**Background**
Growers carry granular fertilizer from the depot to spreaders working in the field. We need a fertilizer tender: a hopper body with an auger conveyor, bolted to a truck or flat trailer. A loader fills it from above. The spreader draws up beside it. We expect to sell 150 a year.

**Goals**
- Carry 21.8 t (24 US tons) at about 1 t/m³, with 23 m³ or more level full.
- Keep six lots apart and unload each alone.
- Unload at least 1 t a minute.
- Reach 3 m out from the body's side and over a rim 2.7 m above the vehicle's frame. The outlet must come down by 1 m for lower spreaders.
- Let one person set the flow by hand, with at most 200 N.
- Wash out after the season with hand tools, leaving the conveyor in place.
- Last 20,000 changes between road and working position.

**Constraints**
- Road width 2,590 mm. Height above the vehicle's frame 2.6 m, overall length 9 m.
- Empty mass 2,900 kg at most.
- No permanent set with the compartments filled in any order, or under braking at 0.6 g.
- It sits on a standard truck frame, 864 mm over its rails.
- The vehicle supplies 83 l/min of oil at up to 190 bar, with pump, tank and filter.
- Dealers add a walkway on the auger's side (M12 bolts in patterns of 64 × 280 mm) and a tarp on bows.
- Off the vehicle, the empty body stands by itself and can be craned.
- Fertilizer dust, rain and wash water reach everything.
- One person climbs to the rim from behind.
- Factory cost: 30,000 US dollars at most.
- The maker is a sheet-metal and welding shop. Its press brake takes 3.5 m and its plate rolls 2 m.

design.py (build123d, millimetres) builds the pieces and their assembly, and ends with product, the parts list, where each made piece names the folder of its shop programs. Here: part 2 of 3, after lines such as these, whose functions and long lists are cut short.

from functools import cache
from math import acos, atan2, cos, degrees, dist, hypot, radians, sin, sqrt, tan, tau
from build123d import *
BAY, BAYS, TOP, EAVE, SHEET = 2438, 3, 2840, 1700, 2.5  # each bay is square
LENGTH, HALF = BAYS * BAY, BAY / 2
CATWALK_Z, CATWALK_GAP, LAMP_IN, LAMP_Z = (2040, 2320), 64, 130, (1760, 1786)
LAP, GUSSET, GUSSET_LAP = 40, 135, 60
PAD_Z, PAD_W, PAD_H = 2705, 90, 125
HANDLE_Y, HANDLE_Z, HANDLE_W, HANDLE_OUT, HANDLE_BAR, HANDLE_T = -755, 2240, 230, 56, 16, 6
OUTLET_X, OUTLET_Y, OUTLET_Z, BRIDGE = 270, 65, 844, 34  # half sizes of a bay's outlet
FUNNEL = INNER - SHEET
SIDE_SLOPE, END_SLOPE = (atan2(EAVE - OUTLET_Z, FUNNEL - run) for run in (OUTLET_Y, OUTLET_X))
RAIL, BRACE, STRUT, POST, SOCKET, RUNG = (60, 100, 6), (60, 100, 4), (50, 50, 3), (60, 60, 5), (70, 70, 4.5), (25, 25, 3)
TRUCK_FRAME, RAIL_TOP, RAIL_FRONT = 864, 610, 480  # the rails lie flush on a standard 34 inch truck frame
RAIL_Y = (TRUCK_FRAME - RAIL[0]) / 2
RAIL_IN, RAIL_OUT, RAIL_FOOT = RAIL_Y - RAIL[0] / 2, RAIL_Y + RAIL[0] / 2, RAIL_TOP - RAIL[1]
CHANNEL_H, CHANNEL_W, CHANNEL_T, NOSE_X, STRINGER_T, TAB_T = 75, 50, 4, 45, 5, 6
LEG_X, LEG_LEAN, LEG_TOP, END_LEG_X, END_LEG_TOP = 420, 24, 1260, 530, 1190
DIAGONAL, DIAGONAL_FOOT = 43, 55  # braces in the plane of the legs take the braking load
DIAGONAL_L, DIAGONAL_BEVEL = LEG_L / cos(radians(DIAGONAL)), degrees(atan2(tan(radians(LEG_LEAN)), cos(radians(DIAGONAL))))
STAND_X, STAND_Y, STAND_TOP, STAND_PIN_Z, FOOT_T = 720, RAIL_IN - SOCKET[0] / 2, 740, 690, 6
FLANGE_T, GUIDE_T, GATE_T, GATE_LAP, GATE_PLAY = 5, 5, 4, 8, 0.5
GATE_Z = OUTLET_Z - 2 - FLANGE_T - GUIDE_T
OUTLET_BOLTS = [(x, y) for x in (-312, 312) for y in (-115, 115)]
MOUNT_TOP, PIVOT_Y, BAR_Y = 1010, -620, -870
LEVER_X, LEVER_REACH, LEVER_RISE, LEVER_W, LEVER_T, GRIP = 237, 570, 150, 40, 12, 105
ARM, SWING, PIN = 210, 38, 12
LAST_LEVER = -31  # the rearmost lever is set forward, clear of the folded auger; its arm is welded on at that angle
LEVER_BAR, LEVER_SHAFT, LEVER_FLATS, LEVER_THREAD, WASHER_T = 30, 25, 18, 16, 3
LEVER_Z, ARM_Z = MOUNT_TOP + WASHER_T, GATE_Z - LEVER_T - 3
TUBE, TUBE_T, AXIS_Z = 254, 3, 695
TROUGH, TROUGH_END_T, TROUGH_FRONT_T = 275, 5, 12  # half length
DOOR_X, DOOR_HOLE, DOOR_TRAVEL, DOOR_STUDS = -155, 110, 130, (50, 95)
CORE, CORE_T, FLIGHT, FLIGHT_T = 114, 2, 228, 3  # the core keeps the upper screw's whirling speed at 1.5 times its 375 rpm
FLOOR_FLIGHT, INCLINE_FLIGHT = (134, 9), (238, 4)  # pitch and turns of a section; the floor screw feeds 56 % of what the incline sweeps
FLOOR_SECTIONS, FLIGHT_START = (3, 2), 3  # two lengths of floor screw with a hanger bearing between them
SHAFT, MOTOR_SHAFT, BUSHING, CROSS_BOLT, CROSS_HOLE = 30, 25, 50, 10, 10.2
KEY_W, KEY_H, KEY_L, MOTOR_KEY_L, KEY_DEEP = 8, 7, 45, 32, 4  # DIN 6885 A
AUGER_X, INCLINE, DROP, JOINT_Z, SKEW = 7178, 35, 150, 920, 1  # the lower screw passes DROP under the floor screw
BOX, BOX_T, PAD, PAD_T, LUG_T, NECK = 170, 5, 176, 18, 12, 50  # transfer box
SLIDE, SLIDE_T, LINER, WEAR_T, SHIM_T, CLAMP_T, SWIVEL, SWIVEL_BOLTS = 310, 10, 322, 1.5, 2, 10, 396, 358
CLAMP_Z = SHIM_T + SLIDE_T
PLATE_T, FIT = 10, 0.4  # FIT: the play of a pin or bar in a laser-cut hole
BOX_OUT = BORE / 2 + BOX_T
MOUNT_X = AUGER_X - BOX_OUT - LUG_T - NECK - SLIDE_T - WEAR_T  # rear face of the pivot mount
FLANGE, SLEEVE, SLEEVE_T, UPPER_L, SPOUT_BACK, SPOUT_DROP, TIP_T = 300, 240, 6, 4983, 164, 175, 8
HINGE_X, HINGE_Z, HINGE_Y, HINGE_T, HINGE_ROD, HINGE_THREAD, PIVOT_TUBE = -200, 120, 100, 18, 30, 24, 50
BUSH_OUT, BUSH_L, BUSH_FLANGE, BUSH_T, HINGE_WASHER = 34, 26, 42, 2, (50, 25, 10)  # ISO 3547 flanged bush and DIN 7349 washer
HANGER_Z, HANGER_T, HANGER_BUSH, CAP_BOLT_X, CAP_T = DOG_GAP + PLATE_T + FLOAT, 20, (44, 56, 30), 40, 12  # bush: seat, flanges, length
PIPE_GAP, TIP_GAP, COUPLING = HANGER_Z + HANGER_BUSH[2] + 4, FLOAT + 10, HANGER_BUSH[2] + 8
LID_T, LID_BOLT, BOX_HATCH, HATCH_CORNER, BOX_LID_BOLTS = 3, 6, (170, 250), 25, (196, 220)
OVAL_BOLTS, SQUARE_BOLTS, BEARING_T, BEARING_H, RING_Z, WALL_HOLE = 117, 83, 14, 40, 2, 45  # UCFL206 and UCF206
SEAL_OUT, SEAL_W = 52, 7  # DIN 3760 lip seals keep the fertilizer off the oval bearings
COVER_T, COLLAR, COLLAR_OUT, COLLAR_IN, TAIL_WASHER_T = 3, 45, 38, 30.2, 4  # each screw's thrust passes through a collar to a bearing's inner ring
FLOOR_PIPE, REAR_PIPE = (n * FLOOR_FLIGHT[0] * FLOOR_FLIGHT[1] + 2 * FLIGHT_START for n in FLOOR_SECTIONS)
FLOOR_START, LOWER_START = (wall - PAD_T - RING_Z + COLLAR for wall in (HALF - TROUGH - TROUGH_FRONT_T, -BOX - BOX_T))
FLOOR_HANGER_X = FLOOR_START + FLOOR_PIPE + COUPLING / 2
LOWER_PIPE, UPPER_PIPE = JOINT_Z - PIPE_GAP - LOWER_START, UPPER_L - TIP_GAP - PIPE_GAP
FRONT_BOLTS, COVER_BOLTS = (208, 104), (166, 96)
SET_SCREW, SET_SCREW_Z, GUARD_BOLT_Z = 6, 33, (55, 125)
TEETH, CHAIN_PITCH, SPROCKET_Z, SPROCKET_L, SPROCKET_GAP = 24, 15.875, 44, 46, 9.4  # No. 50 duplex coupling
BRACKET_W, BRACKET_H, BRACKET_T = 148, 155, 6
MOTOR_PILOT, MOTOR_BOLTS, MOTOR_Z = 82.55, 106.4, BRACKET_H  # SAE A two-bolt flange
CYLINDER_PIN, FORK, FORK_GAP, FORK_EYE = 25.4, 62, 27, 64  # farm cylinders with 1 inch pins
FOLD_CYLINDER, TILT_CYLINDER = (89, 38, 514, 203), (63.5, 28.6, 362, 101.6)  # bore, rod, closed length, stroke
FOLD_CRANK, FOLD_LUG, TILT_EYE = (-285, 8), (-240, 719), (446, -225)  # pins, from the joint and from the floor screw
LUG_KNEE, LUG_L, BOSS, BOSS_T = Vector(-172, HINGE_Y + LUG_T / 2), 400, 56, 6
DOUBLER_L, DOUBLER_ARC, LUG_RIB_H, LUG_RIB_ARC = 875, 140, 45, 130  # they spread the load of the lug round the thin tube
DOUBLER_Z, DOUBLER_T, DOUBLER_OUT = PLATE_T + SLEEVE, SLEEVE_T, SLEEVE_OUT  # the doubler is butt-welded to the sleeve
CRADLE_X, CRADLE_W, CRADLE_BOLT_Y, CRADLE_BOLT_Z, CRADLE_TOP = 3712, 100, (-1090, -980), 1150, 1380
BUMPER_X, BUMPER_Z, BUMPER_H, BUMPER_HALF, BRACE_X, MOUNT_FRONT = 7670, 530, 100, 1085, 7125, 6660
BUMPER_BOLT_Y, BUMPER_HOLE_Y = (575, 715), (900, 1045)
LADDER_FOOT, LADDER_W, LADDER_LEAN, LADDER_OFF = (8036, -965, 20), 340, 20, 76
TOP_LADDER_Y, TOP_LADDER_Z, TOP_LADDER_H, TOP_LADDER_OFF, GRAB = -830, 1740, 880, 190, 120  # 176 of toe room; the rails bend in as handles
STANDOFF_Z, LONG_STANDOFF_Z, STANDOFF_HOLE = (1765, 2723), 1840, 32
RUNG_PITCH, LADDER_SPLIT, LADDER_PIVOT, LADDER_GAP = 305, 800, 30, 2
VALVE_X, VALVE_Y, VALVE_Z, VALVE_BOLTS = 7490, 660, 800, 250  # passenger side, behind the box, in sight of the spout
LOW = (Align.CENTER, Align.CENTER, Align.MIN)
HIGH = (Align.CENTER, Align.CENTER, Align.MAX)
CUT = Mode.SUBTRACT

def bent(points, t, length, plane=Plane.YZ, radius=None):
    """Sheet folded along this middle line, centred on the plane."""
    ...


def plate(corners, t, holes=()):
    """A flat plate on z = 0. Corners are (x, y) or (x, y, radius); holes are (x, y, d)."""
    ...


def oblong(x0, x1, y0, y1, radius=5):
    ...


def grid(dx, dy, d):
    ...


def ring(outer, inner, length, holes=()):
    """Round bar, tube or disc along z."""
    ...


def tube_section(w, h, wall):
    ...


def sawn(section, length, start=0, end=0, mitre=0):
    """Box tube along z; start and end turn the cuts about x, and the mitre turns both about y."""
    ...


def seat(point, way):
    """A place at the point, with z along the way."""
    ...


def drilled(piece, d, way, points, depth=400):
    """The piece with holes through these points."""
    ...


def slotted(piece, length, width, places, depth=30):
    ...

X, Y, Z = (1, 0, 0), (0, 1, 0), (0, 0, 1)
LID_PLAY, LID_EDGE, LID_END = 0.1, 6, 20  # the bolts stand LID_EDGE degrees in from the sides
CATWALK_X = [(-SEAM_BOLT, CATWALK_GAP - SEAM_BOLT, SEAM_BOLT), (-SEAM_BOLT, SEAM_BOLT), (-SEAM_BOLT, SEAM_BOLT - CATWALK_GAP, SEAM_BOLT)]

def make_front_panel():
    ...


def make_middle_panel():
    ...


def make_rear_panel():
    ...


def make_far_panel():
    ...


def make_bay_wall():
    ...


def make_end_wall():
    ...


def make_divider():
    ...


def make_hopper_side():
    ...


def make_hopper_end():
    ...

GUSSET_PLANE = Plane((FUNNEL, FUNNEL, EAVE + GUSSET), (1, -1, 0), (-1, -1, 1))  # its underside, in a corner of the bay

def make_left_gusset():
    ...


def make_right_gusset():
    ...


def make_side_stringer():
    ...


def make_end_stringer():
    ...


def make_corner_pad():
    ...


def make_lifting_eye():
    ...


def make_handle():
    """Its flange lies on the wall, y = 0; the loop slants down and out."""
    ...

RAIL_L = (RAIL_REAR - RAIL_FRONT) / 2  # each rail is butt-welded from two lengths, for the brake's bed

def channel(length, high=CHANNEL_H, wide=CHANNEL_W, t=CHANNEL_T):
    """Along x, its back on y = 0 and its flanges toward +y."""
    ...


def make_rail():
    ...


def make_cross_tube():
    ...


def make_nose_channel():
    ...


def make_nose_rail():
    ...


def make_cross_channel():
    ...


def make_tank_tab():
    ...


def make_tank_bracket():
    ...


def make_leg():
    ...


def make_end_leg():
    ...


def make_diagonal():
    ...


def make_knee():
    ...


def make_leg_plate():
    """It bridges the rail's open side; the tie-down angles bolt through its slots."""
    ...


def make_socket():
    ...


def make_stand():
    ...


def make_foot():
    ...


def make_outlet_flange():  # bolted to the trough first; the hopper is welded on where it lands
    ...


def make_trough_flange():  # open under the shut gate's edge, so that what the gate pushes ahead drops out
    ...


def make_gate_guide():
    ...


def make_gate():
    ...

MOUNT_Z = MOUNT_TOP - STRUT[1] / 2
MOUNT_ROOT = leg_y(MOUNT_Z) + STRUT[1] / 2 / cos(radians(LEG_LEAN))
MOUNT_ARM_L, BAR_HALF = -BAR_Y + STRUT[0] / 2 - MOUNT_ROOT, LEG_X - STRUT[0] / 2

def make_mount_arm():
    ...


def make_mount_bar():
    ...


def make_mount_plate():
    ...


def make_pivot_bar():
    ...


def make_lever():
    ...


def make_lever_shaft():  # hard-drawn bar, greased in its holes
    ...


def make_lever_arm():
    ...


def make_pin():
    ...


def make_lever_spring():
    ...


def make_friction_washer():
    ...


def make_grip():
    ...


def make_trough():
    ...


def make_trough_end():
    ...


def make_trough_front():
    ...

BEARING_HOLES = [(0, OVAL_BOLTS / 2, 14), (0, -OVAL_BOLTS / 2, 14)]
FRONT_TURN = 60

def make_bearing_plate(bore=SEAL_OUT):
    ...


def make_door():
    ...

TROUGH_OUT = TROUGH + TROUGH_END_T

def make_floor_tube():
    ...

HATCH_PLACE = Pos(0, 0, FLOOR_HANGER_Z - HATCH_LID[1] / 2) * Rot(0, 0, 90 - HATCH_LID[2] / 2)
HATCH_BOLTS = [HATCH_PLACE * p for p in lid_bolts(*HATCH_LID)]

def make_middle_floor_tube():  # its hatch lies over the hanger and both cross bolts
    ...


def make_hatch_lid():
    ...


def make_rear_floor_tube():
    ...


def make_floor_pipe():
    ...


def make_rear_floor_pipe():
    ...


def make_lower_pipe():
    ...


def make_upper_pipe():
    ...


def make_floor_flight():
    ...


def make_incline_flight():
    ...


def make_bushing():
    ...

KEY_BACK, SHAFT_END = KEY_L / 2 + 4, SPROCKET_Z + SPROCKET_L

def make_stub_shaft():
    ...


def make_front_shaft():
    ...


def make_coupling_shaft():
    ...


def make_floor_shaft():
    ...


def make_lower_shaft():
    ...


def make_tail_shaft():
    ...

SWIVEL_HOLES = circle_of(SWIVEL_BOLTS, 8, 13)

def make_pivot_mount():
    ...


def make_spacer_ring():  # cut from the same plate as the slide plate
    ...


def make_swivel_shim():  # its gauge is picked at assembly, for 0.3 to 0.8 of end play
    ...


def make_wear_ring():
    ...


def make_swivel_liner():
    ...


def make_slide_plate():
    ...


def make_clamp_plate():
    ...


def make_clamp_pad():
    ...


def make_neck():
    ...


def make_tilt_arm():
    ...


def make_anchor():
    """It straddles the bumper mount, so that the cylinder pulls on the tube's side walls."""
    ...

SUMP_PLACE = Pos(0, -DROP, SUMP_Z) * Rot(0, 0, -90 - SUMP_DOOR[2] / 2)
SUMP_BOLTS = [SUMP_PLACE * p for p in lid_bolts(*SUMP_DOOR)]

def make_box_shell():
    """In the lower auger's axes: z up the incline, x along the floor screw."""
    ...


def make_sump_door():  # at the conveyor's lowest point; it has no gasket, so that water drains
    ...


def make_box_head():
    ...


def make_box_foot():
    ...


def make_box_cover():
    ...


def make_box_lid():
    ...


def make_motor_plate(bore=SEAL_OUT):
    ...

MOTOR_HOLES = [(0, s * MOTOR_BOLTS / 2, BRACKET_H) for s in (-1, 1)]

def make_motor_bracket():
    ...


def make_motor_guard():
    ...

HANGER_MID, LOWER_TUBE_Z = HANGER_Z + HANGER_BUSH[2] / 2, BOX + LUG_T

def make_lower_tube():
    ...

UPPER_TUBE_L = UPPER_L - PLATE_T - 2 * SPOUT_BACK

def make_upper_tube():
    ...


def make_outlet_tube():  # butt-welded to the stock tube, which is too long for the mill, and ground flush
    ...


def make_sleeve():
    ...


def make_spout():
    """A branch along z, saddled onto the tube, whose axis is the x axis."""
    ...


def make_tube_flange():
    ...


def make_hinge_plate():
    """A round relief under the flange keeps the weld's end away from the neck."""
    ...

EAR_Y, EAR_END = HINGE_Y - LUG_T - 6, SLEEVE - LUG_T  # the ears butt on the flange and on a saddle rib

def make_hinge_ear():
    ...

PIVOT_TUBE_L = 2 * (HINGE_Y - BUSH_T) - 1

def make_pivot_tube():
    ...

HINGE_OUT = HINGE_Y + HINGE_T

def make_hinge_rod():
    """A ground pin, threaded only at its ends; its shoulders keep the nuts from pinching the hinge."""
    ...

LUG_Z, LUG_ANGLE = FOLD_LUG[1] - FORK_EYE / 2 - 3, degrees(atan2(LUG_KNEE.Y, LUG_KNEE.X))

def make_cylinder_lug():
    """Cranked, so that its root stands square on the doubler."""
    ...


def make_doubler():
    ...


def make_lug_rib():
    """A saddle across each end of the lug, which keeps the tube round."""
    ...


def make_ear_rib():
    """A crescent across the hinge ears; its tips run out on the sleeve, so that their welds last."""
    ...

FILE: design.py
def make_collar():
    return ring(COLLAR_OUT, COLLAR_IN, COLLAR)


def make_tail_washer():
    return ring(46, 11, TAIL_WASHER_T)


# The frames of the discharge auger, folded
TILT = Pos(AUGER_X, 0, AXIS_Z) * Rot(90 - INCLINE, 0, 0)
LOWER = TILT * Pos(0, -DROP, 0)
JOINT = LOWER * Pos(0, 0, JOINT_Z) * Rot(0, 0, -SKEW)
UPPER = JOINT * Pos(HINGE_X, 0, HINGE_Z) * Rot(0, -90, 0) * Pos(-HINGE_X, 0, -HINGE_Z)


def point(frame, x=0, y=0, z=0):
    return (frame * Pos(x, y, z)).position


def along(frame, way=Z):
    return point(frame, *way) - point(frame)


def folded_axis(x):
    return point(UPPER, z=(x - point(UPPER).X) / along(UPPER).X)


EYE = point(TILT, 0, *TILT_EYE)
ANCHOR_Z = EYE.Z - sqrt(TILT_CYLINDER[2] ** 2 - (EYE.Y - RAIL_Y) ** 2)  # the tilt cylinder is closed when the auger is stowed
SHELF_Z = folded_axis(CRADLE_X + CRADLE_W / 2 - 9).Z - TUBE / 2 - 0.02
BACK_Y = folded_axis(CRADLE_X - CRADLE_W / 2 - TAB_T).Y + TUBE / 2 + 0.05


def make_cradle():
    x, z, t = (CRADLE_W - CHANNEL_T) / 2, SHELF_Z - CHANNEL_T / 2, CHANNEL_T
    with BuildPart() as cradle:
        with Locations((0, sum(CRADLE_BOLT_Y) / 2, 0)):  # the cheeks
            add(bent([(-x, z - 80), (-x, z), (x, z), (x, z - 80)], t, 160, Plane.XZ))
        with Locations((0, 0, SHELF_Z - t)):  # the tongue
            add(plate([(-36, -1195, 30), (36, -1195, 30), (36, CRADLE_BOLT_Y[0]), (-36, CRADLE_BOLT_Y[0])], t))
    return drilled(cradle.part, 13, X, [(0, y, CRADLE_BOLT_Z) for y in CRADLE_BOLT_Y])


def make_cradle_support():
    horn = BACK_Y + TAB_T
    blank = plate([(PIVOT_Y + 20, MOUNT_TOP), (PIVOT_Y + 20, MOUNT_TOP + 50, 10), (horn + 35, CRADLE_TOP, 10), (horn, CRADLE_TOP), (horn, 1190, 20),
                   (-1170, 1190, 20), (-1170, MOUNT_TOP + 35, 25), (BAR_Y - 30, MOUNT_TOP)], TAB_T)
    return slotted(blank, 90, 13, [Pos(y, CRADLE_BOLT_Z - 25) * Rot(0, 0, 90) for y in CRADLE_BOLT_Y])


def make_cradle_stop():
    return plate(oblong(-CRADLE_W / 2 - TAB_T, CRADLE_W / 2 + TAB_T, -120, 0, 3), TAB_T)


# ---------------------------------------------------------------- bumper, ladder and valve
def make_bumper_mount():
    return sawn(POST, BUMPER_X - TAB_T - MOUNT_FRONT)


def make_bumper_brace():
    return sawn(BRACE, BUMPER_X - TAB_T - BRACE_X)


def make_bumper_plate():
    return plate(oblong(RAIL_IN - 8, 760, -85, 50), TAB_T, [(y, 0, 13) for y in BUMPER_BOLT_Y])


STEP_BOLT_Y = [LADDER_FOOT[1] + s * 85 for s in (-1, 1)]


def make_bumper():
    holes = [(s * y, 0, 0) for s in (-1, 1) for y in BUMPER_BOLT_Y + BUMPER_HOLE_Y]
    return drilled(drilled(channel(2 * BUMPER_HALF, BUMPER_H), 13, Y, holes), 11, Z, [(-y, 28, BUMPER_H / 2) for y in STEP_BOLT_Y], 20)


LADDER = Pos(LADDER_FOOT) * Rot(0, -LADDER_LEAN, 0)  # z up the rails, x toward the climber
LADDER_X, LADDER_BEND = LENGTH + LADDER_OFF, 100
KNEE = (LADDER_FOOT[0] - LADDER_X) / sin(radians(LADDER_LEAN))
RUNG_L = LADDER_W - RUNG[0]


def make_ladder_rail():
    return sawn(RUNG, KNEE - LADDER_SPLIT)


def make_top_rail():
    with BuildPart() as rail:
        with BuildLine(Plane.XZ):
            FilletPolyline((0, 0), (0, TOP_LADDER_H), (-GRAB, TOP_LADDER_H + GRAB), radius=LADDER_BEND)
        sweep(tube_section(*RUNG))
    return rail.part


def make_lower_rail():
    return sawn(RUNG, LADDER_SPLIT - LADDER_GAP)


def make_rung():
    return sawn(RUNG, RUNG_L)


def standoff(reach):
    t = CHANNEL_T
    return drilled(bent([(t / 2, 50), (t / 2, t / 2), (reach, t / 2)], t, 40, Plane.XY), 12, X, [(0, STANDOFF_HOLE, 0)])


def make_standoff():
    return standoff(LADDER_OFF + RUNG[0])


def make_long_standoff():
    return standoff(TOP_LADDER_OFF + 4)


def make_ladder_lug():
    """The pivot is at the origin; the foot stands on the rail."""
    foot = RUNG[0] / 2 - LADDER_PIVOT
    return plate([(foot, -100), (foot + 8, -100), (15, 15, 13), (-15, 15, 13), (-15, -3), (foot, -3)], TAB_T, [(0, 0, 10 + FIT)])


STEP_RUNG, REST_RUNG = (RUNG[0] / 2 + i * RUNG_PITCH for i in (3, 2))
DECK_FOOT, DECK_KNEE = Vector(BUMPER_X + 65, 0, BUMPER_Z + BUMPER_H / 2 + TAB_T / 2), point(LADDER, -(RUNG[0] + TAB_T) / 2, 0, 710)


def make_ladder_bracket():
    t, z, top = TAB_T, DECK_FOOT.Z, point(LADDER, -(RUNG[0] + TAB_T) / 2, 0, STEP_RUNG + 30)
    line = [Vector(BUMPER_X + 5, 0, z), DECK_FOOT, DECK_KNEE, top, top - Vector(70, 0, 25)]
    flats = [Plane((a.X / 2 + b.X / 2, 0, a.Z / 2 + b.Z / 2), Y, (a.Z - b.Z, 0, b.X - a.X)) for a, b in zip(line, line[1:])]
    with BuildPart() as bracket:
        add(bent([(p.X, p.Z) for p in line], t, RUNG_L - 65, Plane.XZ))
        with BuildSketch(flats[1]):
            with GridLocations(200, 36, 2, 2):
                Circle(5.5)
        with BuildSketch(flats[2]):
            RectangleRounded(140, 150, 15)
        with BuildSketch(flats[3]):
            with GridLocations(200, 0, 2, 1):
                Circle(5.5)
        extrude(amount=t, both=True, mode=CUT)
    return drilled(bracket.part, 11, Z, [(BUMPER_X + 28, y - LADDER_FOOT[1], z) for y in STEP_BOLT_Y], 20)


def make_ladder_rest():
    """A rib under the bracket, drawn in x and z; the lower ladder's top rung bears on its tip."""
    run = Vector(DECK_KNEE.X - DECK_FOOT.X, DECK_KNEE.Z - DECK_FOOT.Z).normalized()
    root = [Vector(DECK_FOOT.X, DECK_FOOT.Z) + run * s + Vector(run.Y, -run.X) * TAB_T / 2 for s in (92, 12)]
    tip = [point(LADDER, -RUNG[0] / 2, 0, REST_RUNG + s * RUNG[0] / 2) for s in (-1, 1)]
    return plate([(p.X, p.Y) for p in root] + [(p.X, p.Z) for p in tip], TAB_T)


def make_valve_bracket():
    y, z = RAIL_OUT + BRACE[1] + FLANGE_T / 2, VALVE_Z - FLANGE_T / 2
    return drilled(bent([(y, RAIL_FOOT - 25), (y, z), (VALVE_Y + 70, z)], FLANGE_T, VALVE_BOLTS + 40), 11, Z, [(s * VALVE_BOLTS / 2, VALVE_Y, z) for s in (-1, 1)], 20)


# ---------------------------------------------------------------- bought parts
HEXAGON = {6: (10, 4, 7), 8: (13, 5.3, 9.2), 10: (16, 6.4, 11.4), 12: (18, 7.5, 14.4), 14: (21, 8.8, 17), 16: (24, 10, 19.6), 24: (36, 15, 28.7)}  # across flats, head, lock nut


def rod(d, length):
    with BuildPart() as part:
        Cylinder(d / 2, length, align=HIGH)
    return part.part


def bolt(d, length):
    with BuildPart() as part:
        with BuildSketch():
            RegularPolygon(HEXAGON[d][0] / 2, 6, major_radius=False)
        extrude(amount=HEXAGON[d][1])
        Cylinder(d / 2, length, align=HIGH)
    return part.part


def nut(d):
    flats, _, high = HEXAGON[d]
    with BuildPart() as part:
        with BuildSketch():
            RegularPolygon(flats / 2, 6, major_radius=False)
        extrude(amount=0.75 * high)
        Cylinder(0.45 * flats, high, align=LOW)
        Cylinder(d / 2, high, align=LOW, mode=CUT)
    return part.part

def make_flange_nut():
    with BuildPart() as part:
        with BuildSketch():
            RegularPolygon(7.5, 6, major_radius=False)
        extrude(amount=10)
        Cylinder(10.9, 1.5, align=LOW)
        Cylinder(5, 10, align=LOW, mode=CUT)
    return part.part


def make_ladder_stud():
    with BuildPart() as stud:
        Cylinder(5.75, 1.4, align=LOW)
        Cylinder(5, 20, align=LOW)
    return stud.part


def bearing_housing(bolts, hole, lobe):
    with BuildPart() as housing:
        with BuildSketch():
            Circle(40)
            with Locations(bolts):
                Circle(lobe)
            make_hull()
            with Locations(bolts):
                Circle(hole / 2, mode=CUT)
        extrude(amount=BEARING_T)
        with Locations((0, 0, BEARING_T)):
            Cone(38, 36, 17, align=LOW)
        Cylinder(19.9, BEARING_H, align=LOW, mode=CUT)
    return housing.part


def make_oval_bearing():
    return bearing_housing([h[:2] for h in BEARING_HOLES], 16, 15.5)


def make_tip_bearing():
    return bearing_housing([h[:2] for h in grid(SQUARE_BOLTS, SQUARE_BOLTS, 0)], 12, 12.5)


def make_inner_ring():
    return drilled(ring(39.7, SHAFT, BEARING_H - RING_Z), SET_SCREW, Y, [(0, -25, SET_SCREW_Z)], 50)

def lip_seal(d):
    """Its open side is toward +z."""
    r, out, w = d / 2, SEAL_OUT / 2, SEAL_W
    with BuildPart() as seal:
        with BuildSketch(Plane.XZ):
            Polygon((r + 1.5, 0), (out, 0), (out, w), (out - 2, w), (out - 2, 2), (r + 2.5, 2), (r + 2.5, w - 0.5), (r + 1.5, w - 0.5), (r, w - 2), (r + 1.5, 2), align=None)
        revolve(axis=Axis.Z)
    return seal.part


def make_hinge_bush():
    with BuildPart() as bush:
        Cylinder(BUSH_FLANGE / 2, BUSH_T, align=LOW)
        Cylinder(BUSH_OUT / 2, BUSH_L - BUSH_T, align=HIGH)
        Cylinder(HINGE_ROD / 2, 2 * BUSH_L, mode=CUT)
    return bush.part


def make_hanger_bush():
    """One half."""
    body, flanges, length = HANGER_BUSH
    with BuildPart() as half:
        Cylinder(flanges / 2, length)
        Cylinder(flanges / 2, HANGER_T + FIT, mode=CUT)
        Cylinder(body / 2, length)
        Cylinder(SHAFT / 2 + 0.25, length, mode=CUT)
        split(bisect_by=Plane((0, 0, 0), z_dir=Y))
    return half.part


def key(length):
    with BuildPart() as part:
        with BuildSketch():
            SlotOverall(length, KEY_W)
        extrude(amount=KEY_H)
    return part.part


PITCH_R = CHAIN_PITCH / 2 / sin(radians(180 / TEETH))


def sprocket(bore):
    with BuildPart() as part:
        with BuildSketch():
            Circle(PITCH_R + 2)
            with PolarLocations(PITCH_R, TEETH):
                Circle(5.15, mode=CUT)
        extrude(amount=8.7)
        Cylinder(38, SPROCKET_L, align=LOW)
        Cylinder(bore / 2, SPROCKET_L, align=LOW, mode=CUT)
        Box(KEY_W, bore / 2 + 3.3, SPROCKET_L, align=(Align.CENTER, Align.MIN, Align.MIN), mode=CUT)
    return drilled(part.part, SET_SCREW, Y, [(0, -25, SET_SCREW_Z)], 50)


def make_chain():
    with BuildPart() as chain:
        with BuildSketch(*[Plane.XY.offset(z) for z in (-16.2, -1.5, 13.7)]):
            Circle(PITCH_R + 7)
            Circle(PITCH_R - 7, mode=CUT)
        extrude(amount=2.5)
        with PolarLocations(PITCH_R, TEETH):
            Cylinder(5.08, 32.4)
    return chain.part


MOTOR_REACH, MOTOR_KEY_BACK = MOTOR_Z - SHAFT_END - SPROCKET_GAP, MOTOR_KEY_L / 2 + 4


def make_motor():
    with BuildPart() as motor:
        add(bearing_housing([h[:2] for h in MOTOR_HOLES], 13, 13.5))
        Cylinder(42, 190, align=LOW)
        Cylinder(MOTOR_PILOT / 2, 6, align=HIGH)
        with Locations((29, 0, 45)):
            Box(58, 80, 46)  # port block
        chamfer(motor.edges().group_by(Axis.Z)[-1], 4)
        Cylinder(MOTOR_SHAFT / 2 + 0.05, 120, mode=CUT)
    return motor.part


def make_motor_shaft():
    with BuildPart() as shaft:
        Cylinder(MOTOR_SHAFT / 2, MOTOR_REACH + 59, align=LOW)
        with BuildSketch(Plane((0, MOTOR_SHAFT / 2, MOTOR_KEY_BACK), Z, Y)):
            SlotOverall(MOTOR_KEY_L, KEY_W)
        extrude(amount=-KEY_DEEP, mode=CUT)
    return shaft.part


def fork():
    """A cylinder's end: the pin lies along y, the shoulder toward +z."""
    with BuildPart() as end:
        Cylinder(FORK_EYE / 2, FORK, rotation=(90, 0, 0))
        Box(FORK_EYE * 0.8, FORK, 58, align=LOW)
        Cylinder(CYLINDER_PIN / 2 + 0.1, FORK, rotation=(90, 0, 0), mode=CUT)
        Box(FORK_EYE, FORK_GAP, 96, mode=CUT)
    return end.part


def barrel(bore, rod, closed, stroke):
    with BuildPart() as part:
        add(fork())
        with Locations((0, 0, 58)):
            Cylinder(bore / 2 + 6, closed - 130, align=LOW)
        with Locations([seat((0, 0, z), Y) for z in (90, 130 + stroke)]):
            Cylinder(14, bore / 2 + 18, align=LOW)  # ports
        with Locations((0, 0, 80)):
            Cylinder(bore / 2, stroke + 50, align=LOW, mode=CUT)
            Cylinder(rod / 2 + 0.05, closed, align=LOW, mode=CUT)
    return part.part


def piston_rod(bore, rod, closed, stroke):
    with BuildPart() as part:
        with Locations((0, 0, 80)):
            Cylinder(bore / 2 - 0.05, 50, align=LOW)
            Cylinder(rod / 2, closed - 80 - 55, align=LOW)
        with Locations(Pos(0, 0, closed) * Rot(0, 180, 0)):
            add(fork())
    return part.part


CLEVIS_L, SPRING_PIN, SPRING_PIN_L, STAND_PIN, CLIP = 76.2, 6.35, 38, 12.7, (20, 10, 1.2)
SPRING_PIN_Z, CLIP_Z = -FORK - 3.6, -SOCKET[0] - 1.6


def clevis_pin(d):
    with BuildPart() as pin:
        Cylinder(d / 2 + 3, d / 4, align=LOW)
        Cylinder(d / 2, CLEVIS_L, align=HIGH)
    return pin.part


def make_clevis_pin():
    return drilled(clevis_pin(CYLINDER_PIN), SPRING_PIN, X, [(0, 0, SPRING_PIN_Z)])


def make_stand_pin():
    with BuildPart() as pin:
        add(clevis_pin(STAND_PIN))
        with Locations((0, 0, CLIP_Z)):
            add(ring(*CLIP[:2], CLIP[2] + 0.05), mode=CUT)
    return pin.part


def make_clip():
    with BuildPart() as clip:
        add(ring(*CLIP))
        Box(CLIP[0], 8.7, CLIP[2], align=(Align.MIN, Align.CENTER, Align.MIN), mode=CUT)
    return clip.part


def make_grease_nipple():
    with BuildPart() as nipple:
        with BuildSketch():
            RegularPolygon(3.5, 6, major_radius=False)
        extrude(amount=3)
        with BuildSketch(Plane.XZ):
            Polygon((0, -5.5), (3, -5.5), (3, 3), (2.45, 4.4), (2.45, 5.8), (3.25, 6.8), (3.25, 7.9), (1.6, 10.5), (0, 10.5), align=None)
        revolve(axis=Axis.Z)
    return nipple.part


SPOOLS = [(i - 1.5) * 48 for i in range(4)]


def make_valve():
    with BuildPart() as valve:
        add(plate(oblong(-VALVE_BOLTS / 2 - 15, VALVE_BOLTS / 2 + 15, -45, 45), 12, [(s * VALVE_BOLTS / 2, 0, 11) for s in (-1, 1)]))
        with Locations([(x, 0, 12) for x in SPOOLS]):
            Box(46, 120, 75, align=LOW)
        Box(VALVE_BOLTS - 30, 90, 70, align=LOW)
        with Locations([Pos(x, 50, 60) * Rot(-35, 0, 0) for x in SPOOLS]):
            Cylinder(5, 170, align=LOW)
            with Locations((0, 0, 170)):
                Sphere(15)
    return valve.part


# ---------------------------------------------------------------- places
def pinned(base, eye, axis):
    """The place of a cylinder between two pins."""
    way = (eye - base).normalized()
    return Location(Plane(base, axis.cross(way), way))


def turned(places):
    return [p * Rot(0, 0, a) for p in places for a in (0, 180)]


def sections(screw, start, count, pitch, turns):
    return [screw * Pos(0, 0, start + i * pitch * turns) * Rot(0, 0, 360 * i * turns) for i in range(count)]


SIDES = (-1, 1)
ALONG_X, ALONG_Y, FLIP = Rot(0, 90, 0) * Rot(0, 0, 90), Rot(-90, 0, 0), Rot(0, 180, 0)
bays = [Pos(HALF + i * BAY, 0, 0) for i in range(BAYS)]
ends = [Pos(), Pos(LENGTH, 0, 0) * Rot(0, 0, 180)]
stations = [b * Pos(s * LEG_X, 0, 0) for b in bays for s in SIDES]
a_frames = [b * Pos(s * (HALF - END_LEG_X), 0, 0) for b in bays for s in SIDES]
braced = [Pos(x, 0, 0) * Rot(0, 0, a) * Pos(0, RAIL_Y, RAIL_TOP) * Rot(-LEG_LEAN, 0, 0) for x, a in ((BAY, 0), (2 * BAY, 0), (2 * BAY, 180))]
diagonals = [p * Pos(s * DIAGONAL_FOOT, 0, 0) * Rot(0, s * DIAGONAL, 0) * q for p in braced for s, q in ((1, Pos()), (-1, Pos(0, 0, DIAGONAL_L) * Rot(180, 0, 0)))]
stands = [e * Pos(STAND_X, s * STAND_Y, 0) for e in ends for s in SIDES]
stand_pins = [p * Pos(-SOCKET[0] / 2, 0, STAND_PIN_Z) * Rot(0, -90, 0) for p in stands]
lamps = [seat((x, -HALF, z), (0, -1, 0)) for x in (LAMP_IN, LENGTH - LAMP_IN) for z in LAMP_Z]
catwalk = [b * seat((x, -HALF, z), (0, -1, 0)) for b, xs in zip(bays, CATWALK_X) for x in xs for z in CATWALK_Z]
outlet_bolts = [b * Pos(x, y, GATE_Z) for b in bays for x, y in OUTLET_BOLTS]
hands = [s for _ in bays for s in SIDES]  # the two levers of a bay open away from each other
pivots = [b * Pos(s * LEVER_X, PIVOT_Y, 0) for b in bays for s in SIDES]
levers = [p * Rot(0, 0, a) for p, a in zip(pivots, [0] * 5 + [LAST_LEVER])]
arms = [p * Pos(0, 0, ARM_Z) * Rot(0, 0, 90 + s * (90 - SWING / 2)) for p, s in zip(pivots, hands)]
pegs = [p * Rot(0, 0, s * SWING) * Pos(s * (LEVER_W + PIN) / 2, -r, MOUNT_TOP) for p, s, r in zip(levers, hands, [264] * 5 + [255])]
studs = [b * Pos(x, 0, AXIS_Z - TUBE / 2) * FLIP for b in bays for x in DOOR_STUDS]
floor = Pos(0, 0, AXIS_Z) * ALONG_X
front = Pos(HALF - TROUGH - TROUGH_FRONT_T, 0, AXIS_Z) * Rot(0, 0, 180) * ALONG_X
swivel = floor * Pos(0, 0, MOUNT_X)
shaft_line = TILT * Rot(0, 90, 0)
drives = [shaft_line * Pos(0, 0, BOX_OUT + PAD_T), LOWER * Pos(0, 0, -BOX - BOX_T - PAD_T) * Rot(180, 0, 0)]
ovals = [front * Pos(0, 0, PAD_T) * Rot(0, 0, FRONT_TURN), *drives]
screws = [shaft_line * Pos(0, 0, FLOOR_START - AUGER_X), LOWER * Pos(0, 0, LOWER_START) * Rot(0, 0, 180), UPPER * Pos(0, 0, PIPE_GAP)]
screws.append(screws[0] * Pos(0, 0, FLOOR_PIPE + COUPLING))
PIPES = FLOOR_PIPE, LOWER_PIPE, UPPER_PIPE, REAR_PIPE
pipe_ends = [e for s, n in zip(screws, PIPES) for e in (s * FLIP * Pos(0, 0, -BUSHING), s * Pos(0, 0, n - BUSHING))]
hangers = [LOWER * Pos(0, 0, JOINT_Z - HANGER_MID), UPPER * Pos(0, 0, HANGER_MID), floor * Pos(0, 0, FLOOR_HANGER_X)]
seals = [p * Pos(0, 0, SEAL_W - PAD_T) * FLIP for p in ovals]
middle_tube, box_lid = bays[1] * floor * Pos(0, 0, TROUGH_OUT), TILT * Pos(0, BOX + BOX_T, 0) * ALONG_Y
lid_seats = [f * p * Pos(0, 0, LID_PLAY) for f, some in ((middle_tube, HATCH_BOLTS), (TILT, SUMP_BOLTS)) for p in some] + [box_lid * Pos(x, y, 0) for x, y, _ in grid(*BOX_LID_BOLTS, 0)]
tip = UPPER * Pos(0, 0, UPPER_L + TIP_T)
guides = [tip * Pos(x, y, BEARING_T) for x, y, _ in grid(SQUARE_BOLTS, SQUARE_BOLTS, 0)]
rings = [p * Pos(0, 0, RING_Z) for p in ovals + [tip]]
sprockets = [p * Pos(0, 0, SHAFT_END) * q for p in drives for q in (FLIP, Pos(0, 0, SPROCKET_GAP))]
hinge = JOINT * Pos(HINGE_X, 0, HINGE_Z) * ALONG_Y
hinge_ends = [hinge, hinge * FLIP]
fold_pins = [f * Pos(x, HINGE_Y + LUG_T / 2, z) * ALONG_Y for f, (x, z) in ((UPPER, FOLD_LUG), (JOINT, FOLD_CRANK))]
tilt_x = -BOX_OUT - LUG_T / 2
tilt_pins = [seat((AUGER_X + tilt_x, RAIL_Y, ANCHOR_Z), X) * Rot(0, 0, 90), TILT * seat((tilt_x, *TILT_EYE), X)]
fold_line, tilt_line = (pinned(point(a), point(b), along(a)) for a, b in (fold_pins, tilt_pins))
bosses = [p * q * Pos(0, 0, LUG_T / 2) for p in fold_pins + tilt_pins for q in (Pos(), FLIP)]
del bosses[2]  # the thick hinge plate has a boss only on its inner face
cylinder_pins = [p * Pos(0, 0, FORK / 2) for p in fold_pins + tilt_pins]
fold_out = dist(*map(tuple, map(point, fold_pins))) - FOLD_CYLINDER[2]
fold_travel = dist(FOLD_CRANK, FOLD_LUG) - FOLD_CYLINDER[2] - fold_out
cradle_bolts = [seat((CRADLE_X + s * CRADLE_W / 2, y, CRADLE_BOLT_Z), (s, 0, 0)) for s in SIDES for y in CRADLE_BOLT_Y]
bumper_bolts = [seat((BUMPER_X, s * y, BUMPER_Z), (-1, 0, 0)) for s in SIDES for y in BUMPER_BOLT_Y]
step_bolts = [Pos(BUMPER_X + 28, y, BUMPER_Z + BUMPER_H / 2) for y in STEP_BOLT_Y]
valve_bolts = [Pos(VALVE_X + s * VALVE_BOLTS / 2, VALVE_Y, VALVE_Z) for s in SIDES]
ladder_sides = [LADDER * Pos(0, s * LADDER_W / 2, 0) for s in SIDES]
ladder_pivots = [p * Pos(LADDER_PIVOT, 0, LADDER_SPLIT) * Rot(90, 0, 0) for p in ladder_sides]
top_ladder = Pos(LENGTH + TOP_LADDER_OFF, TOP_LADDER_Y, 0)
rungs = [LADDER * Pos(0, 0, RUNG[0] / 2 + i * RUNG_PITCH) for i in range(6)]
rungs += [top_ladder * Pos(0, 0, point(rungs[-1]).Z + i * RUNG_PITCH) for i in range(1, 4)]
standoffs = [Pos(LENGTH + SHEET / 2, y + s * (LADDER_W + RUNG[0]) / 2, z) * Rot(90 - 90 * s, 0, 0)
             for y, z in zip((LADDER_FOOT[1], TOP_LADDER_Y, TOP_LADDER_Y), (*STANDOFF_Z, LONG_STANDOFF_Z)) for s in SIDES]
ladder_studs = [p * seat((0, STANDOFF_HOLE, 0), X) for p in standoffs]

# ---------------------------------------------------------------- the product's lists
PLACED = {}


def copies(name, piece, places):
    PLACED[name] = [place * piece for place in places]
    return PLACED[name]


def each(*names):
    """Names of copies: "Leg" gives all, "Leg-1,3" gives those."""
    parts = [name.partition("-") for name in names]
    return [f"{piece}-{n}" for piece, _, some in parts for n in (some.split(",") if some else range(1, len(PLACED[piece]) + 1))]


def solid(copy):
    piece, _, n = copy.partition("-")
    return PLACED[piece][int(n) - 1]


@cache
def bounds(copy):
    return solid(copy).bounding_box(optimal=False)


def welds(name, *others):
    """A MIG seam wherever a copy of the first meets a copy of the others."""
    pairs = sorted({tuple(sorted((a, b))) for a in each(name) for b in each(*others) if a != b})
    near = [(a, b) for a, b in pairs if all(max(p, q) < min(u, v) + 1 for p, q, u, v in zip(bounds(a).min, bounds(b).min, bounds(a).max, bounds(b).max))]
    return [[a, b, "weld"] for a, b in near if solid(a).distance_to(solid(b)) < 0.35]


def put(names, *moves, frame=Pos()):
    """A step for each copy; the moves lead from its place outward, in the frame's axes, or with None in its own."""
    return [{"put": [c], "path": [along(solid(c).location if frame is None else frame, m) for m in moves]} for c in each(*names.split(", "))]


def fit(names, *moves):
    return put(names, *moves or [(0, 0, 100)], frame=None)


def together(names, *moves, frame=Pos()):
    return [{"put": each(*names.split(", ")), "path": [along(frame, m) for m in moves]}]


def group(name, steps, *moves, frame=Pos()):
    return [{"group": name, "steps": steps}, {"put": ["@" + name], "path": [along(frame, m) for m in moves]}]


def joint(name, kind, on, frame, way=Z, **more):
    return {"name": name, "type": kind, "on": on, "moves": name, "at": point(frame), "axis": along(frame, way), **more}


def stop(name, at, a, b):
    return {"joint": name, "at": at, "between": [a, b]}


def hose(d, spool, side, *through):
    return {"d": d, "finish": "black rubber", "through": [["frame", (VALVE_X + SPOOLS[spool], VALVE_Y + side * 20 - 15, VALVE_Z + 87), Z], *through]}


def port(body, frame, at, way):
    return [body, point(frame, *at), -along(frame, way)]


if __name__ == "__main__":
    assembly = Compound(children=[
        *copies("Rail", make_rail(), [p * Pos(0, RAIL_IN, 0) for p in turned([Pos(RAIL_FRONT + i * RAIL_L, 0, RAIL_TOP - RAIL[1] / 2) for i in (0.5, 1.5)])]),  # Rail
        *copies("Cross tube", make_cross_tube(), [p * Pos(0, -RAIL_IN, RAIL_FOOT + STRUT[1] / 2) * ALONG_Y for p in stations + a_frames[1:]]),  # Cross tube
        *copies("Cross channel", make_cross_channel(), [Pos(END_LEG_X + CHANNEL_W / 2, 0, RAIL_TOP - CHANNEL_H / 2) * Rot(0, 0, 90)]),  # Cross channel
        *copies("Nose rail", make_nose_rail(), [p * Pos(0, RAIL_IN, 0) for p in turned([Pos((NOSE_X + RAIL_FRONT) / 2, 0, RAIL_TOP - CHANNEL_H / 2)])]),  # Nose rail
        *copies("Nose channel", make_nose_channel(), [Pos(NOSE_X, 0, RAIL_TOP - CHANNEL_H / 2) * Rot(0, 0, 90)]),  # Nose channel
        *copies("Tank tab", make_tank_tab(), [Pos(400, -RAIL_IN - CHANNEL_W, RAIL_TOP - CHANNEL_H - TAB_T)]),  # Tank tab
        *copies("Tank bracket", make_tank_bracket(), [Pos(0, 0, RAIL_TOP - CHANNEL_H - TAB_T)]),  # Tank bracket
        *copies("Socket", make_socket(), [p * Pos(0, 0, RAIL_FOOT) for p in stands]),  # Socket

        *copies("Stand", make_stand(), [p * Pos(0, 0, FOOT_T) for p in stands]),  # Stand
        *copies("Foot", make_foot(), stands),  # Foot
        *copies("Stand pin", make_stand_pin(), stand_pins),  # Stand pin
        *copies("Stand clip", make_clip(), [p * Pos(0, 0, CLIP_Z) for p in stand_pins]),  # Stand clip
        *copies("Leg", make_leg(), [p * Pos(0, -RAIL_Y, RAIL_TOP) * Rot(LEG_LEAN, 0, 0) for p in turned(stations)]),  # Leg
        *copies("End leg", make_end_leg(), [p * Pos(0, RAIL_Y, RAIL_TOP) * Rot(LEG_LEAN, 0, 0) for p in turned(a_frames)]),  # End leg
        *copies("Diagonal", make_diagonal(), diagonals),  # Diagonal
        *copies("Knee", make_knee(), [p * ALONG_X * Pos(0, 0, -CHANNEL_T / 2) for p in turned(stations)]),  # Knee
        *copies("Leg plate", make_leg_plate(), [p * Pos(0, -RAIL_OUT, RAIL_TOP) * Rot(90, 0, 0) for p in turned(stations)]),  # Leg plate

        *copies("Side stringer", make_side_stringer(), turned(bays)),  # Side stringer
        *copies("End stringer", make_end_stringer(), [p * Rot(0, 0, 90) for p in turned(bays)]),  # End stringer
        *copies("Hopper side", make_hopper_side(), [p * Pos(0, OUTLET_Y, OUTLET_Z) * Rot(degrees(SIDE_SLOPE), 0, 0) for p in turned(bays)]),  # Hopper side
        *copies("Hopper end", make_hopper_end(), [p * Rot(0, 0, 90) * Pos(0, OUTLET_X, OUTLET_Z) * Rot(degrees(END_SLOPE), 0, 0) for p in turned(bays)]),  # Hopper end
        *copies("Left gusset", make_left_gusset(), [p * Location(GUSSET_PLANE) for p in turned(bays)]),  # Left gusset
        *copies("Right gusset", make_right_gusset(), [p * Location(Plane((FUNNEL, -FUNNEL, EAVE + GUSSET), (1, 1, 0), (-1, 1, 1))) for p in turned(bays)]),  # Right gusset
        *copies("End wall", make_end_wall(), ends),  # End wall
        *copies("Bay wall", make_bay_wall(), [Pos(i * BAY, 0, 0) for i in range(1, BAYS)]),  # Bay wall
        *copies("Divider", make_divider(), bays),  # Divider
        *copies("Front panel", make_front_panel(), [bays[0] * Pos(0, -HALF, 0)]),  # Front panel
        *copies("Middle panel", make_middle_panel(), [bays[1] * Pos(0, -HALF, 0)]),  # Middle panel
        *copies("Rear panel", make_rear_panel(), [bays[2] * Pos(0, -HALF, 0)]),  # Rear panel
        *copies("Far panel", make_far_panel(), [b * Pos(0, HALF, 0) * Rot(0, 0, 180) for b in bays]),  # Far panel
        *copies("Corner pad", make_corner_pad(), [e * Pos(0, s * HALF, PAD_Z) * Rot(90 + 90 * s, 0, 0) for e in ends for s in SIDES]),  # Corner pad
        *copies("Lifting eye", make_lifting_eye(), [e * Pos(-1.5 * SHEET, s * (HALF - PAD_W / 2 - 2), PAD_Z) * Rot(-45 * s, 0, 0) * Rot(0, 0, 90) * Pos(0, 0, -TAB_T / 2) for e in ends for s in SIDES]),  # Lifting eye
        *copies("Handle", make_handle(), [Pos(-SHEET / 2, HANDLE_Y, HANDLE_Z) * Rot(0, 0, 90)]),  # Handle
        *copies("Catwalk bolt", bolt(12, 20), [p * Pos(0, 0, SHEET / 2) for p in catwalk]),  # Catwalk bolt
        *copies("Catwalk nut", nut(12), [p * FLIP * Pos(0, 0, SHEET / 2) for p in catwalk]),  # Catwalk nut
        *copies("Lamp bolt", bolt(8, 16), [p * Pos(0, 0, SHEET / 2) for p in lamps]),  # Lamp bolt
        *copies("Lamp nut", nut(8), [p * FLIP * Pos(0, 0, SHEET / 2) for p in lamps]),  # Lamp nut
        *copies("Outlet flange", make_outlet_flange(), [b * Pos(0, 0, GATE_Z + GUIDE_T) for b in bays]),  # Outlet flange
        *copies("Trough flange", make_trough_flange(), [b * Pos(0, 0, GATE_Z - FLANGE_T) for b in bays]),  # Trough flange
        *copies("Gate guide", make_gate_guide(), [b * Pos(0, 0, GATE_Z) for b in bays]),  # Gate guide
        *copies("Gate", make_gate(), [b * Pos(0, 0, GATE_Z) * p for b in bays for p in (Pos(0, 0, GATE_T) * FLIP, Pos())]),  # Gate
        *copies("Outlet bolt", bolt(10, 30), [p * Pos(0, 0, -FLANGE_T) * FLIP for p in outlet_bolts]),  # Outlet bolt
        *copies("Outlet nut", make_flange_nut(), [p * Pos(0, 0, GUIDE_T + FLANGE_T) for p in outlet_bolts]),  # Outlet nut
        *copies("Mount arm", make_mount_arm(), [p * Pos(0, -MOUNT_ROOT, MOUNT_Z) * Rot(90, 0, 0) for p in stations]),  # Mount arm
        *copies("Pivot bar", make_pivot_bar(), [b * Pos(-BAR_HALF, PIVOT_Y, MOUNT_Z) * ALONG_X for b in bays]),  # Pivot bar
        *copies("Mount bar", make_mount_bar(), [b * Pos(-BAR_HALF, BAR_Y, MOUNT_Z) * ALONG_X for b in bays]),  # Mount bar
        *copies("Mount plate", make_mount_plate(), [b * Pos(0, BAR_Y - STRUT[0] / 2, MOUNT_TOP) * Rot(90, 0, 0) for b in bays]),  # Mount plate
        *copies("Lever", make_lever(), [p * Pos(0, 0, LEVER_Z) for p in levers]),  # Lever
        *copies("Grip", make_grip(), [p * Pos(0, -LEVER_REACH, LEVER_Z + LEVER_RISE - GRIP) for p in levers]),  # Grip
        *copies("Lever shaft", make_lever_shaft(), [p * Pos(0, 0, ARM_Z) for p in levers]),  # Lever shaft
        *copies("Lever arm", make_lever_arm(), arms),  # Lever arm
        *copies("Gate pin", make_pin(), [p * Pos(ARM, 0, 0) for p in arms]),  # Gate pin
        *copies("Lever stop", make_pin(), pegs),  # Lever stop
        *copies("Lever spring", make_lever_spring(), [p * Pos(0, 0, ARM_Z + LEVER_T) for p in levers]),  # Lever spring
        *copies("Friction washer", make_friction_washer(), [p * Pos(0, 0, MOUNT_TOP) for p in pivots]),  # Friction washer
        *copies("Lever nut", nut(LEVER_THREAD), [p * Pos(0, 0, LEVER_Z + LEVER_T) for p in levers]),  # Lever nut
        *copies("Trough", make_trough(), [b * Pos(0, 0, AXIS_Z) for b in bays]),  # Trough
        *copies("Trough end", make_trough_end(), [b * floor * Pos(0, 0, x) for b in bays for x in (-TROUGH_OUT, TROUGH)][1:]),  # Trough end
        *copies("Trough front", make_trough_front(), [front * Pos(0, 0, -TROUGH_FRONT_T)]),  # Trough front
        *copies("Floor tube", make_floor_tube(), [bays[0] * floor * Pos(0, 0, TROUGH_OUT)]),  # Floor tube
        *copies("Middle floor tube", make_middle_floor_tube(), [middle_tube]),  # Middle floor tube
        *copies("Hatch lid", make_hatch_lid(), [middle_tube * HATCH_PLACE]),  # Hatch lid
        *copies("Rear floor tube", make_rear_floor_tube(), [bays[2] * floor * Pos(0, 0, TROUGH_OUT)]),  # Rear floor tube
        *copies("Door", make_door(), [b * Pos(0, 0, AXIS_Z - TUBE / 2) for b in bays]),  # Door
        *copies("Door stud", ring(8, 0, 20), studs),  # Door stud
        *copies("Door nut", nut(8), [p * Pos(0, 0, SHEET) for p in studs]),  # Door nut
        *copies("Bearing plate", make_bearing_plate(), [front]),  # Bearing plate
        *copies("Front bolt", bolt(10, 30), [front * Pos(x, y, PAD_T) for x, y, _ in grid(*FRONT_BOLTS, 0)]),  # Front bolt
        *copies("Oval bearing", make_oval_bearing(), ovals),  # Oval bearing
        *copies("Oval bearing ring", make_inner_ring(), rings[:3]),  # Oval bearing ring
        *copies("Bearing bolt", bolt(14, 30), [p * Pos(0, s * OVAL_BOLTS / 2, BEARING_T) for p in ovals for s in SIDES]),  # Bearing bolt
        *copies("Collar seal", lip_seal(COLLAR_OUT), seals[::2]),  # Collar seal
        *copies("Shaft seal", lip_seal(SHAFT), seals[1:2]),  # Shaft seal
        *copies("Floor pipe", make_floor_pipe(), screws[:1]),  # Floor pipe
        *copies("Rear floor pipe", make_rear_floor_pipe(), screws[3:]),  # Rear floor pipe
        *copies("Lower pipe", make_lower_pipe(), screws[1:2]),  # Lower pipe
        *copies("Upper pipe", make_upper_pipe(), screws[2:3]),  # Upper pipe
        *copies("Floor flight", make_floor_flight(), [p for s, n in zip(screws[::3], FLOOR_SECTIONS) for p in sections(s, FLIGHT_START, n, *FLOOR_FLIGHT)]),  # Floor flight
        *copies("Incline flight", make_incline_flight(), sections(screws[1] * Rot(0, 0, 90), 38, 1, *INCLINE_FLIGHT) + sections(screws[2], FLIGHT_START, 5, *INCLINE_FLIGHT)),  # Incline flight
        *copies("Bushing", make_bushing(), pipe_ends),  # Bushing
        *copies("Front shaft", make_front_shaft(), [pipe_ends[0]]),  # Front shaft
        *copies("Coupling shaft", make_coupling_shaft(), [pipe_ends[1]]),  # Coupling shaft
        *copies("Stub shaft", make_stub_shaft(), pipe_ends[3:5]),  # Stub shaft
        *copies("Floor shaft", make_floor_shaft(), [pipe_ends[7]]),  # Floor shaft
        *copies("Lower shaft", make_lower_shaft(), [pipe_ends[2]]),  # Lower shaft
        *copies("Tail shaft", make_tail_shaft(), [pipe_ends[5]]),  # Tail shaft
        *copies("Cross bolt", bolt(CROSS_BOLT, 130), [p * seat((CORE / 2, 0, BUSHING / 2), X) for p in pipe_ends]),  # Cross bolt
        *copies("Cross nut", nut(CROSS_BOLT), [p * seat((-CORE / 2, 0, BUSHING / 2), (-1, 0, 0)) for p in pipe_ends]),  # Cross nut
        *copies("Pivot mount", make_pivot_mount(), [swivel * Pos(0, 0, -PLATE_T)]),  # Pivot mount
        *copies("Spacer ring", make_spacer_ring(), [swivel * Pos(0, 0, SHIM_T)]),  # Spacer ring
        *copies("Swivel shim", make_swivel_shim(), [swivel]),  # Swivel shim
        *copies("Wear ring", make_wear_ring(), [swivel]),  # Wear ring
        *copies("Swivel liner", make_swivel_liner(), [swivel * Pos(0, 0, WEAR_T)]),  # Swivel liner
        *copies("Slide plate", make_slide_plate(), [swivel * Pos(0, 0, WEAR_T)]),  # Slide plate
        *copies("Clamp pad", make_clamp_pad(), [swivel * Pos(0, 0, CLAMP_Z) * Rot(0, 0, 90 * i) for i in range(4)]),  # Clamp pad
        *copies("Clamp plate", make_clamp_plate(), [swivel * Pos(0, 0, CLAMP_Z + WEAR_T) * Rot(0, 0, 90 * i) for i in range(4)]),  # Clamp plate
        *copies("Swivel bolt", bolt(12, 50), [swivel * Pos(x, y, -PLATE_T) * FLIP for x, y, _ in SWIVEL_HOLES]),  # Swivel bolt
        *copies("Swivel nut", nut(12), [swivel * Pos(x, y, CLAMP_Z + WEAR_T + CLAMP_T) for x, y, _ in SWIVEL_HOLES]),  # Swivel nut
        *copies("Neck", make_neck(), [swivel * Pos(0, 0, WEAR_T + SLIDE_T)]),  # Neck
        *copies("Tilt arm", make_tilt_arm(), [TILT * Pos(-BOX_OUT - LUG_T, 0, 0) * ALONG_X]),  # Tilt arm
        *copies("Anchor", make_anchor(), [Pos(AUGER_X - BOX_OUT - LUG_T, RAIL_Y, ANCHOR_Z) * ALONG_X]),  # Anchor
        *copies("Box shell", make_box_shell(), [TILT]),  # Box shell
        *copies("Box head", make_box_head(), [TILT * Pos(0, 0, BOX)]),  # Box head
        *copies("Box foot", make_box_foot(), [TILT * Pos(0, 0, -BOX - BOX_T)]),  # Box foot
        *copies("Box cover", make_box_cover(), [TILT * Pos(0, BOX, 0) * ALONG_Y]),  # Box cover
        *copies("Box lid", make_box_lid(), [box_lid]),  # Box lid
        *copies("Sump door", make_sump_door(), [TILT * SUMP_PLACE]),  # Sump door
        *copies("Lid bolt", bolt(LID_BOLT, 10), [p * Pos(0, 0, LID_T) for p in lid_seats]),  # Lid bolt
        *copies("Motor plate", make_motor_plate(), [p * Pos(0, 0, -PAD_T) for p in drives]),  # Motor plate
        *copies("Motor bracket", make_motor_bracket(), drives),  # Motor bracket
        *copies("Motor guard", make_motor_guard(), drives),  # Motor guard
        *copies("Motor", make_motor(), [p * Pos(0, 0, MOTOR_Z) for p in drives]),  # Motor
        *copies("Motor shaft", make_motor_shaft(), [p * Pos(0, 0, MOTOR_Z - MOTOR_REACH) for p in drives]),  # Motor shaft
        *copies("Motor bolt", bolt(12, 40), [p * Pos(x, y, MOTOR_Z + BEARING_T) for p in drives for x, y, _ in MOTOR_HOLES]),  # Motor bolt
        *copies("Motor nut", nut(12), [p * Pos(x, y, BRACKET_H - BRACKET_T) * FLIP for p in drives for x, y, _ in MOTOR_HOLES]),  # Motor nut
        *copies("Sprocket", sprocket(SHAFT), sprockets[::2]),  # Sprocket
        *copies("Motor sprocket", sprocket(MOTOR_SHAFT), sprockets[1::2]),  # Motor sprocket
        *copies("Set screw", rod(SET_SCREW, 6), [p * seat((0, -d / 2 - 6, SET_SCREW_Z), (0, -1, 0)) for p, d in zip(rings + sprockets, [SHAFT] * 4 + [SHAFT, MOTOR_SHAFT] * 2)]),  # Set screw
        *copies("Guard bolt", bolt(6, 10), [p * seat((BRACKET_W / 2 + BRACKET_T + SHEET, 0, z), X) for p in drives for z in GUARD_BOLT_Z]),  # Guard bolt
        *copies("Chain", make_chain(), [p * Pos(0, 0, SHAFT_END + SPROCKET_GAP / 2) for p in drives]),  # Chain
        *copies("Key", key(KEY_L), [p * Location(Plane((0, SHAFT / 2 - KEY_DEEP, SHAFT_END - KEY_BACK), Z, Y)) for p in drives]),  # Key
        *copies("Motor key", key(MOTOR_KEY_L), [p * Location(Plane((0, MOTOR_SHAFT / 2 - KEY_DEEP, MOTOR_KEY_BACK), Z, Y)) for p in sprockets[1::2]]),  # Motor key
        *copies("Lower tube", make_lower_tube(), [LOWER * Pos(0, 0, LOWER_TUBE_Z)]),  # Lower tube
        *copies("Tube flange", make_tube_flange(), [JOINT * Pos(0, 0, -PLATE_T), UPPER]),  # Tube flange

        *copies("Hinge plate", make_hinge_plate(), [JOINT * Pos(0, y, 0) * Rot(90, 0, 0) for y in (-HINGE_Y, HINGE_Y + HINGE_T)]),  # Hinge plate
        *copies("Hinge ear", make_hinge_ear(), [UPPER * Pos(0, y, 0) * Rot(90, 0, 0) for y in (-EAR_Y, EAR_Y + LUG_T)]),  # Hinge ear
        *copies("Pivot tube", make_pivot_tube(), [hinge * Pos(0, 0, -PIVOT_TUBE_L / 2)]),  # Pivot tube
        *copies("Hinge bush", make_hinge_bush(), [p * Pos(0, 0, PIVOT_TUBE_L / 2) for p in hinge_ends]),  # Hinge bush
        *copies("Grease nipple", make_grease_nipple(), [hinge * seat((0, PIVOT_TUBE / 2, 0), Y)]),  # Grease nipple
        *copies("Hinge rod", make_hinge_rod(), [hinge]),  # Hinge rod
        *copies("Hinge washer", ring(*HINGE_WASHER), [p * Pos(0, 0, HINGE_OUT) for p in hinge_ends]),  # Hinge washer
        *copies("Hinge nut", nut(HINGE_THREAD), [p * Pos(0, 0, HINGE_OUT + HINGE_WASHER[2]) for p in hinge_ends]),  # Hinge nut
        *copies("Upper tube", make_upper_tube(), [UPPER * Pos(0, 0, PLATE_T)]),  # Upper tube
        *copies("Outlet tube", make_outlet_tube(), [UPPER * Pos(0, 0, PLATE_T + UPPER_TUBE_L)]),  # Outlet tube

        *copies("Sleeve", make_sleeve(), [UPPER * Pos(0, 0, PLATE_T)]),  # Sleeve
        *copies("Doubler", make_doubler(), [UPPER * Pos(0, 0, DOUBLER_Z) * Rot(0, 0, LUG_ANGLE - DOUBLER_ARC / 2)]),  # Doubler
        *copies("Lug rib", make_lug_rib(), [UPPER * Pos(0, 0, z) * Rot(0, 0, LUG_ANGLE - LUG_RIB_ARC / 2) for z in (LUG_Z - LUG_T, LUG_Z + LUG_L)]),  # Lug rib
        *copies("Ear rib", make_ear_rib(), [UPPER * Pos(0, 0, EAR_END) * Rot(0, 0, 180)]),  # Ear rib
        *copies("Cylinder lug", make_cylinder_lug(), [UPPER]),  # Cylinder lug

        *copies("Spout", make_spout(), [UPPER * Location(Plane((0, 0, UPPER_L - SPOUT_BACK), Z, (0, -1, 0)))]),  # Spout
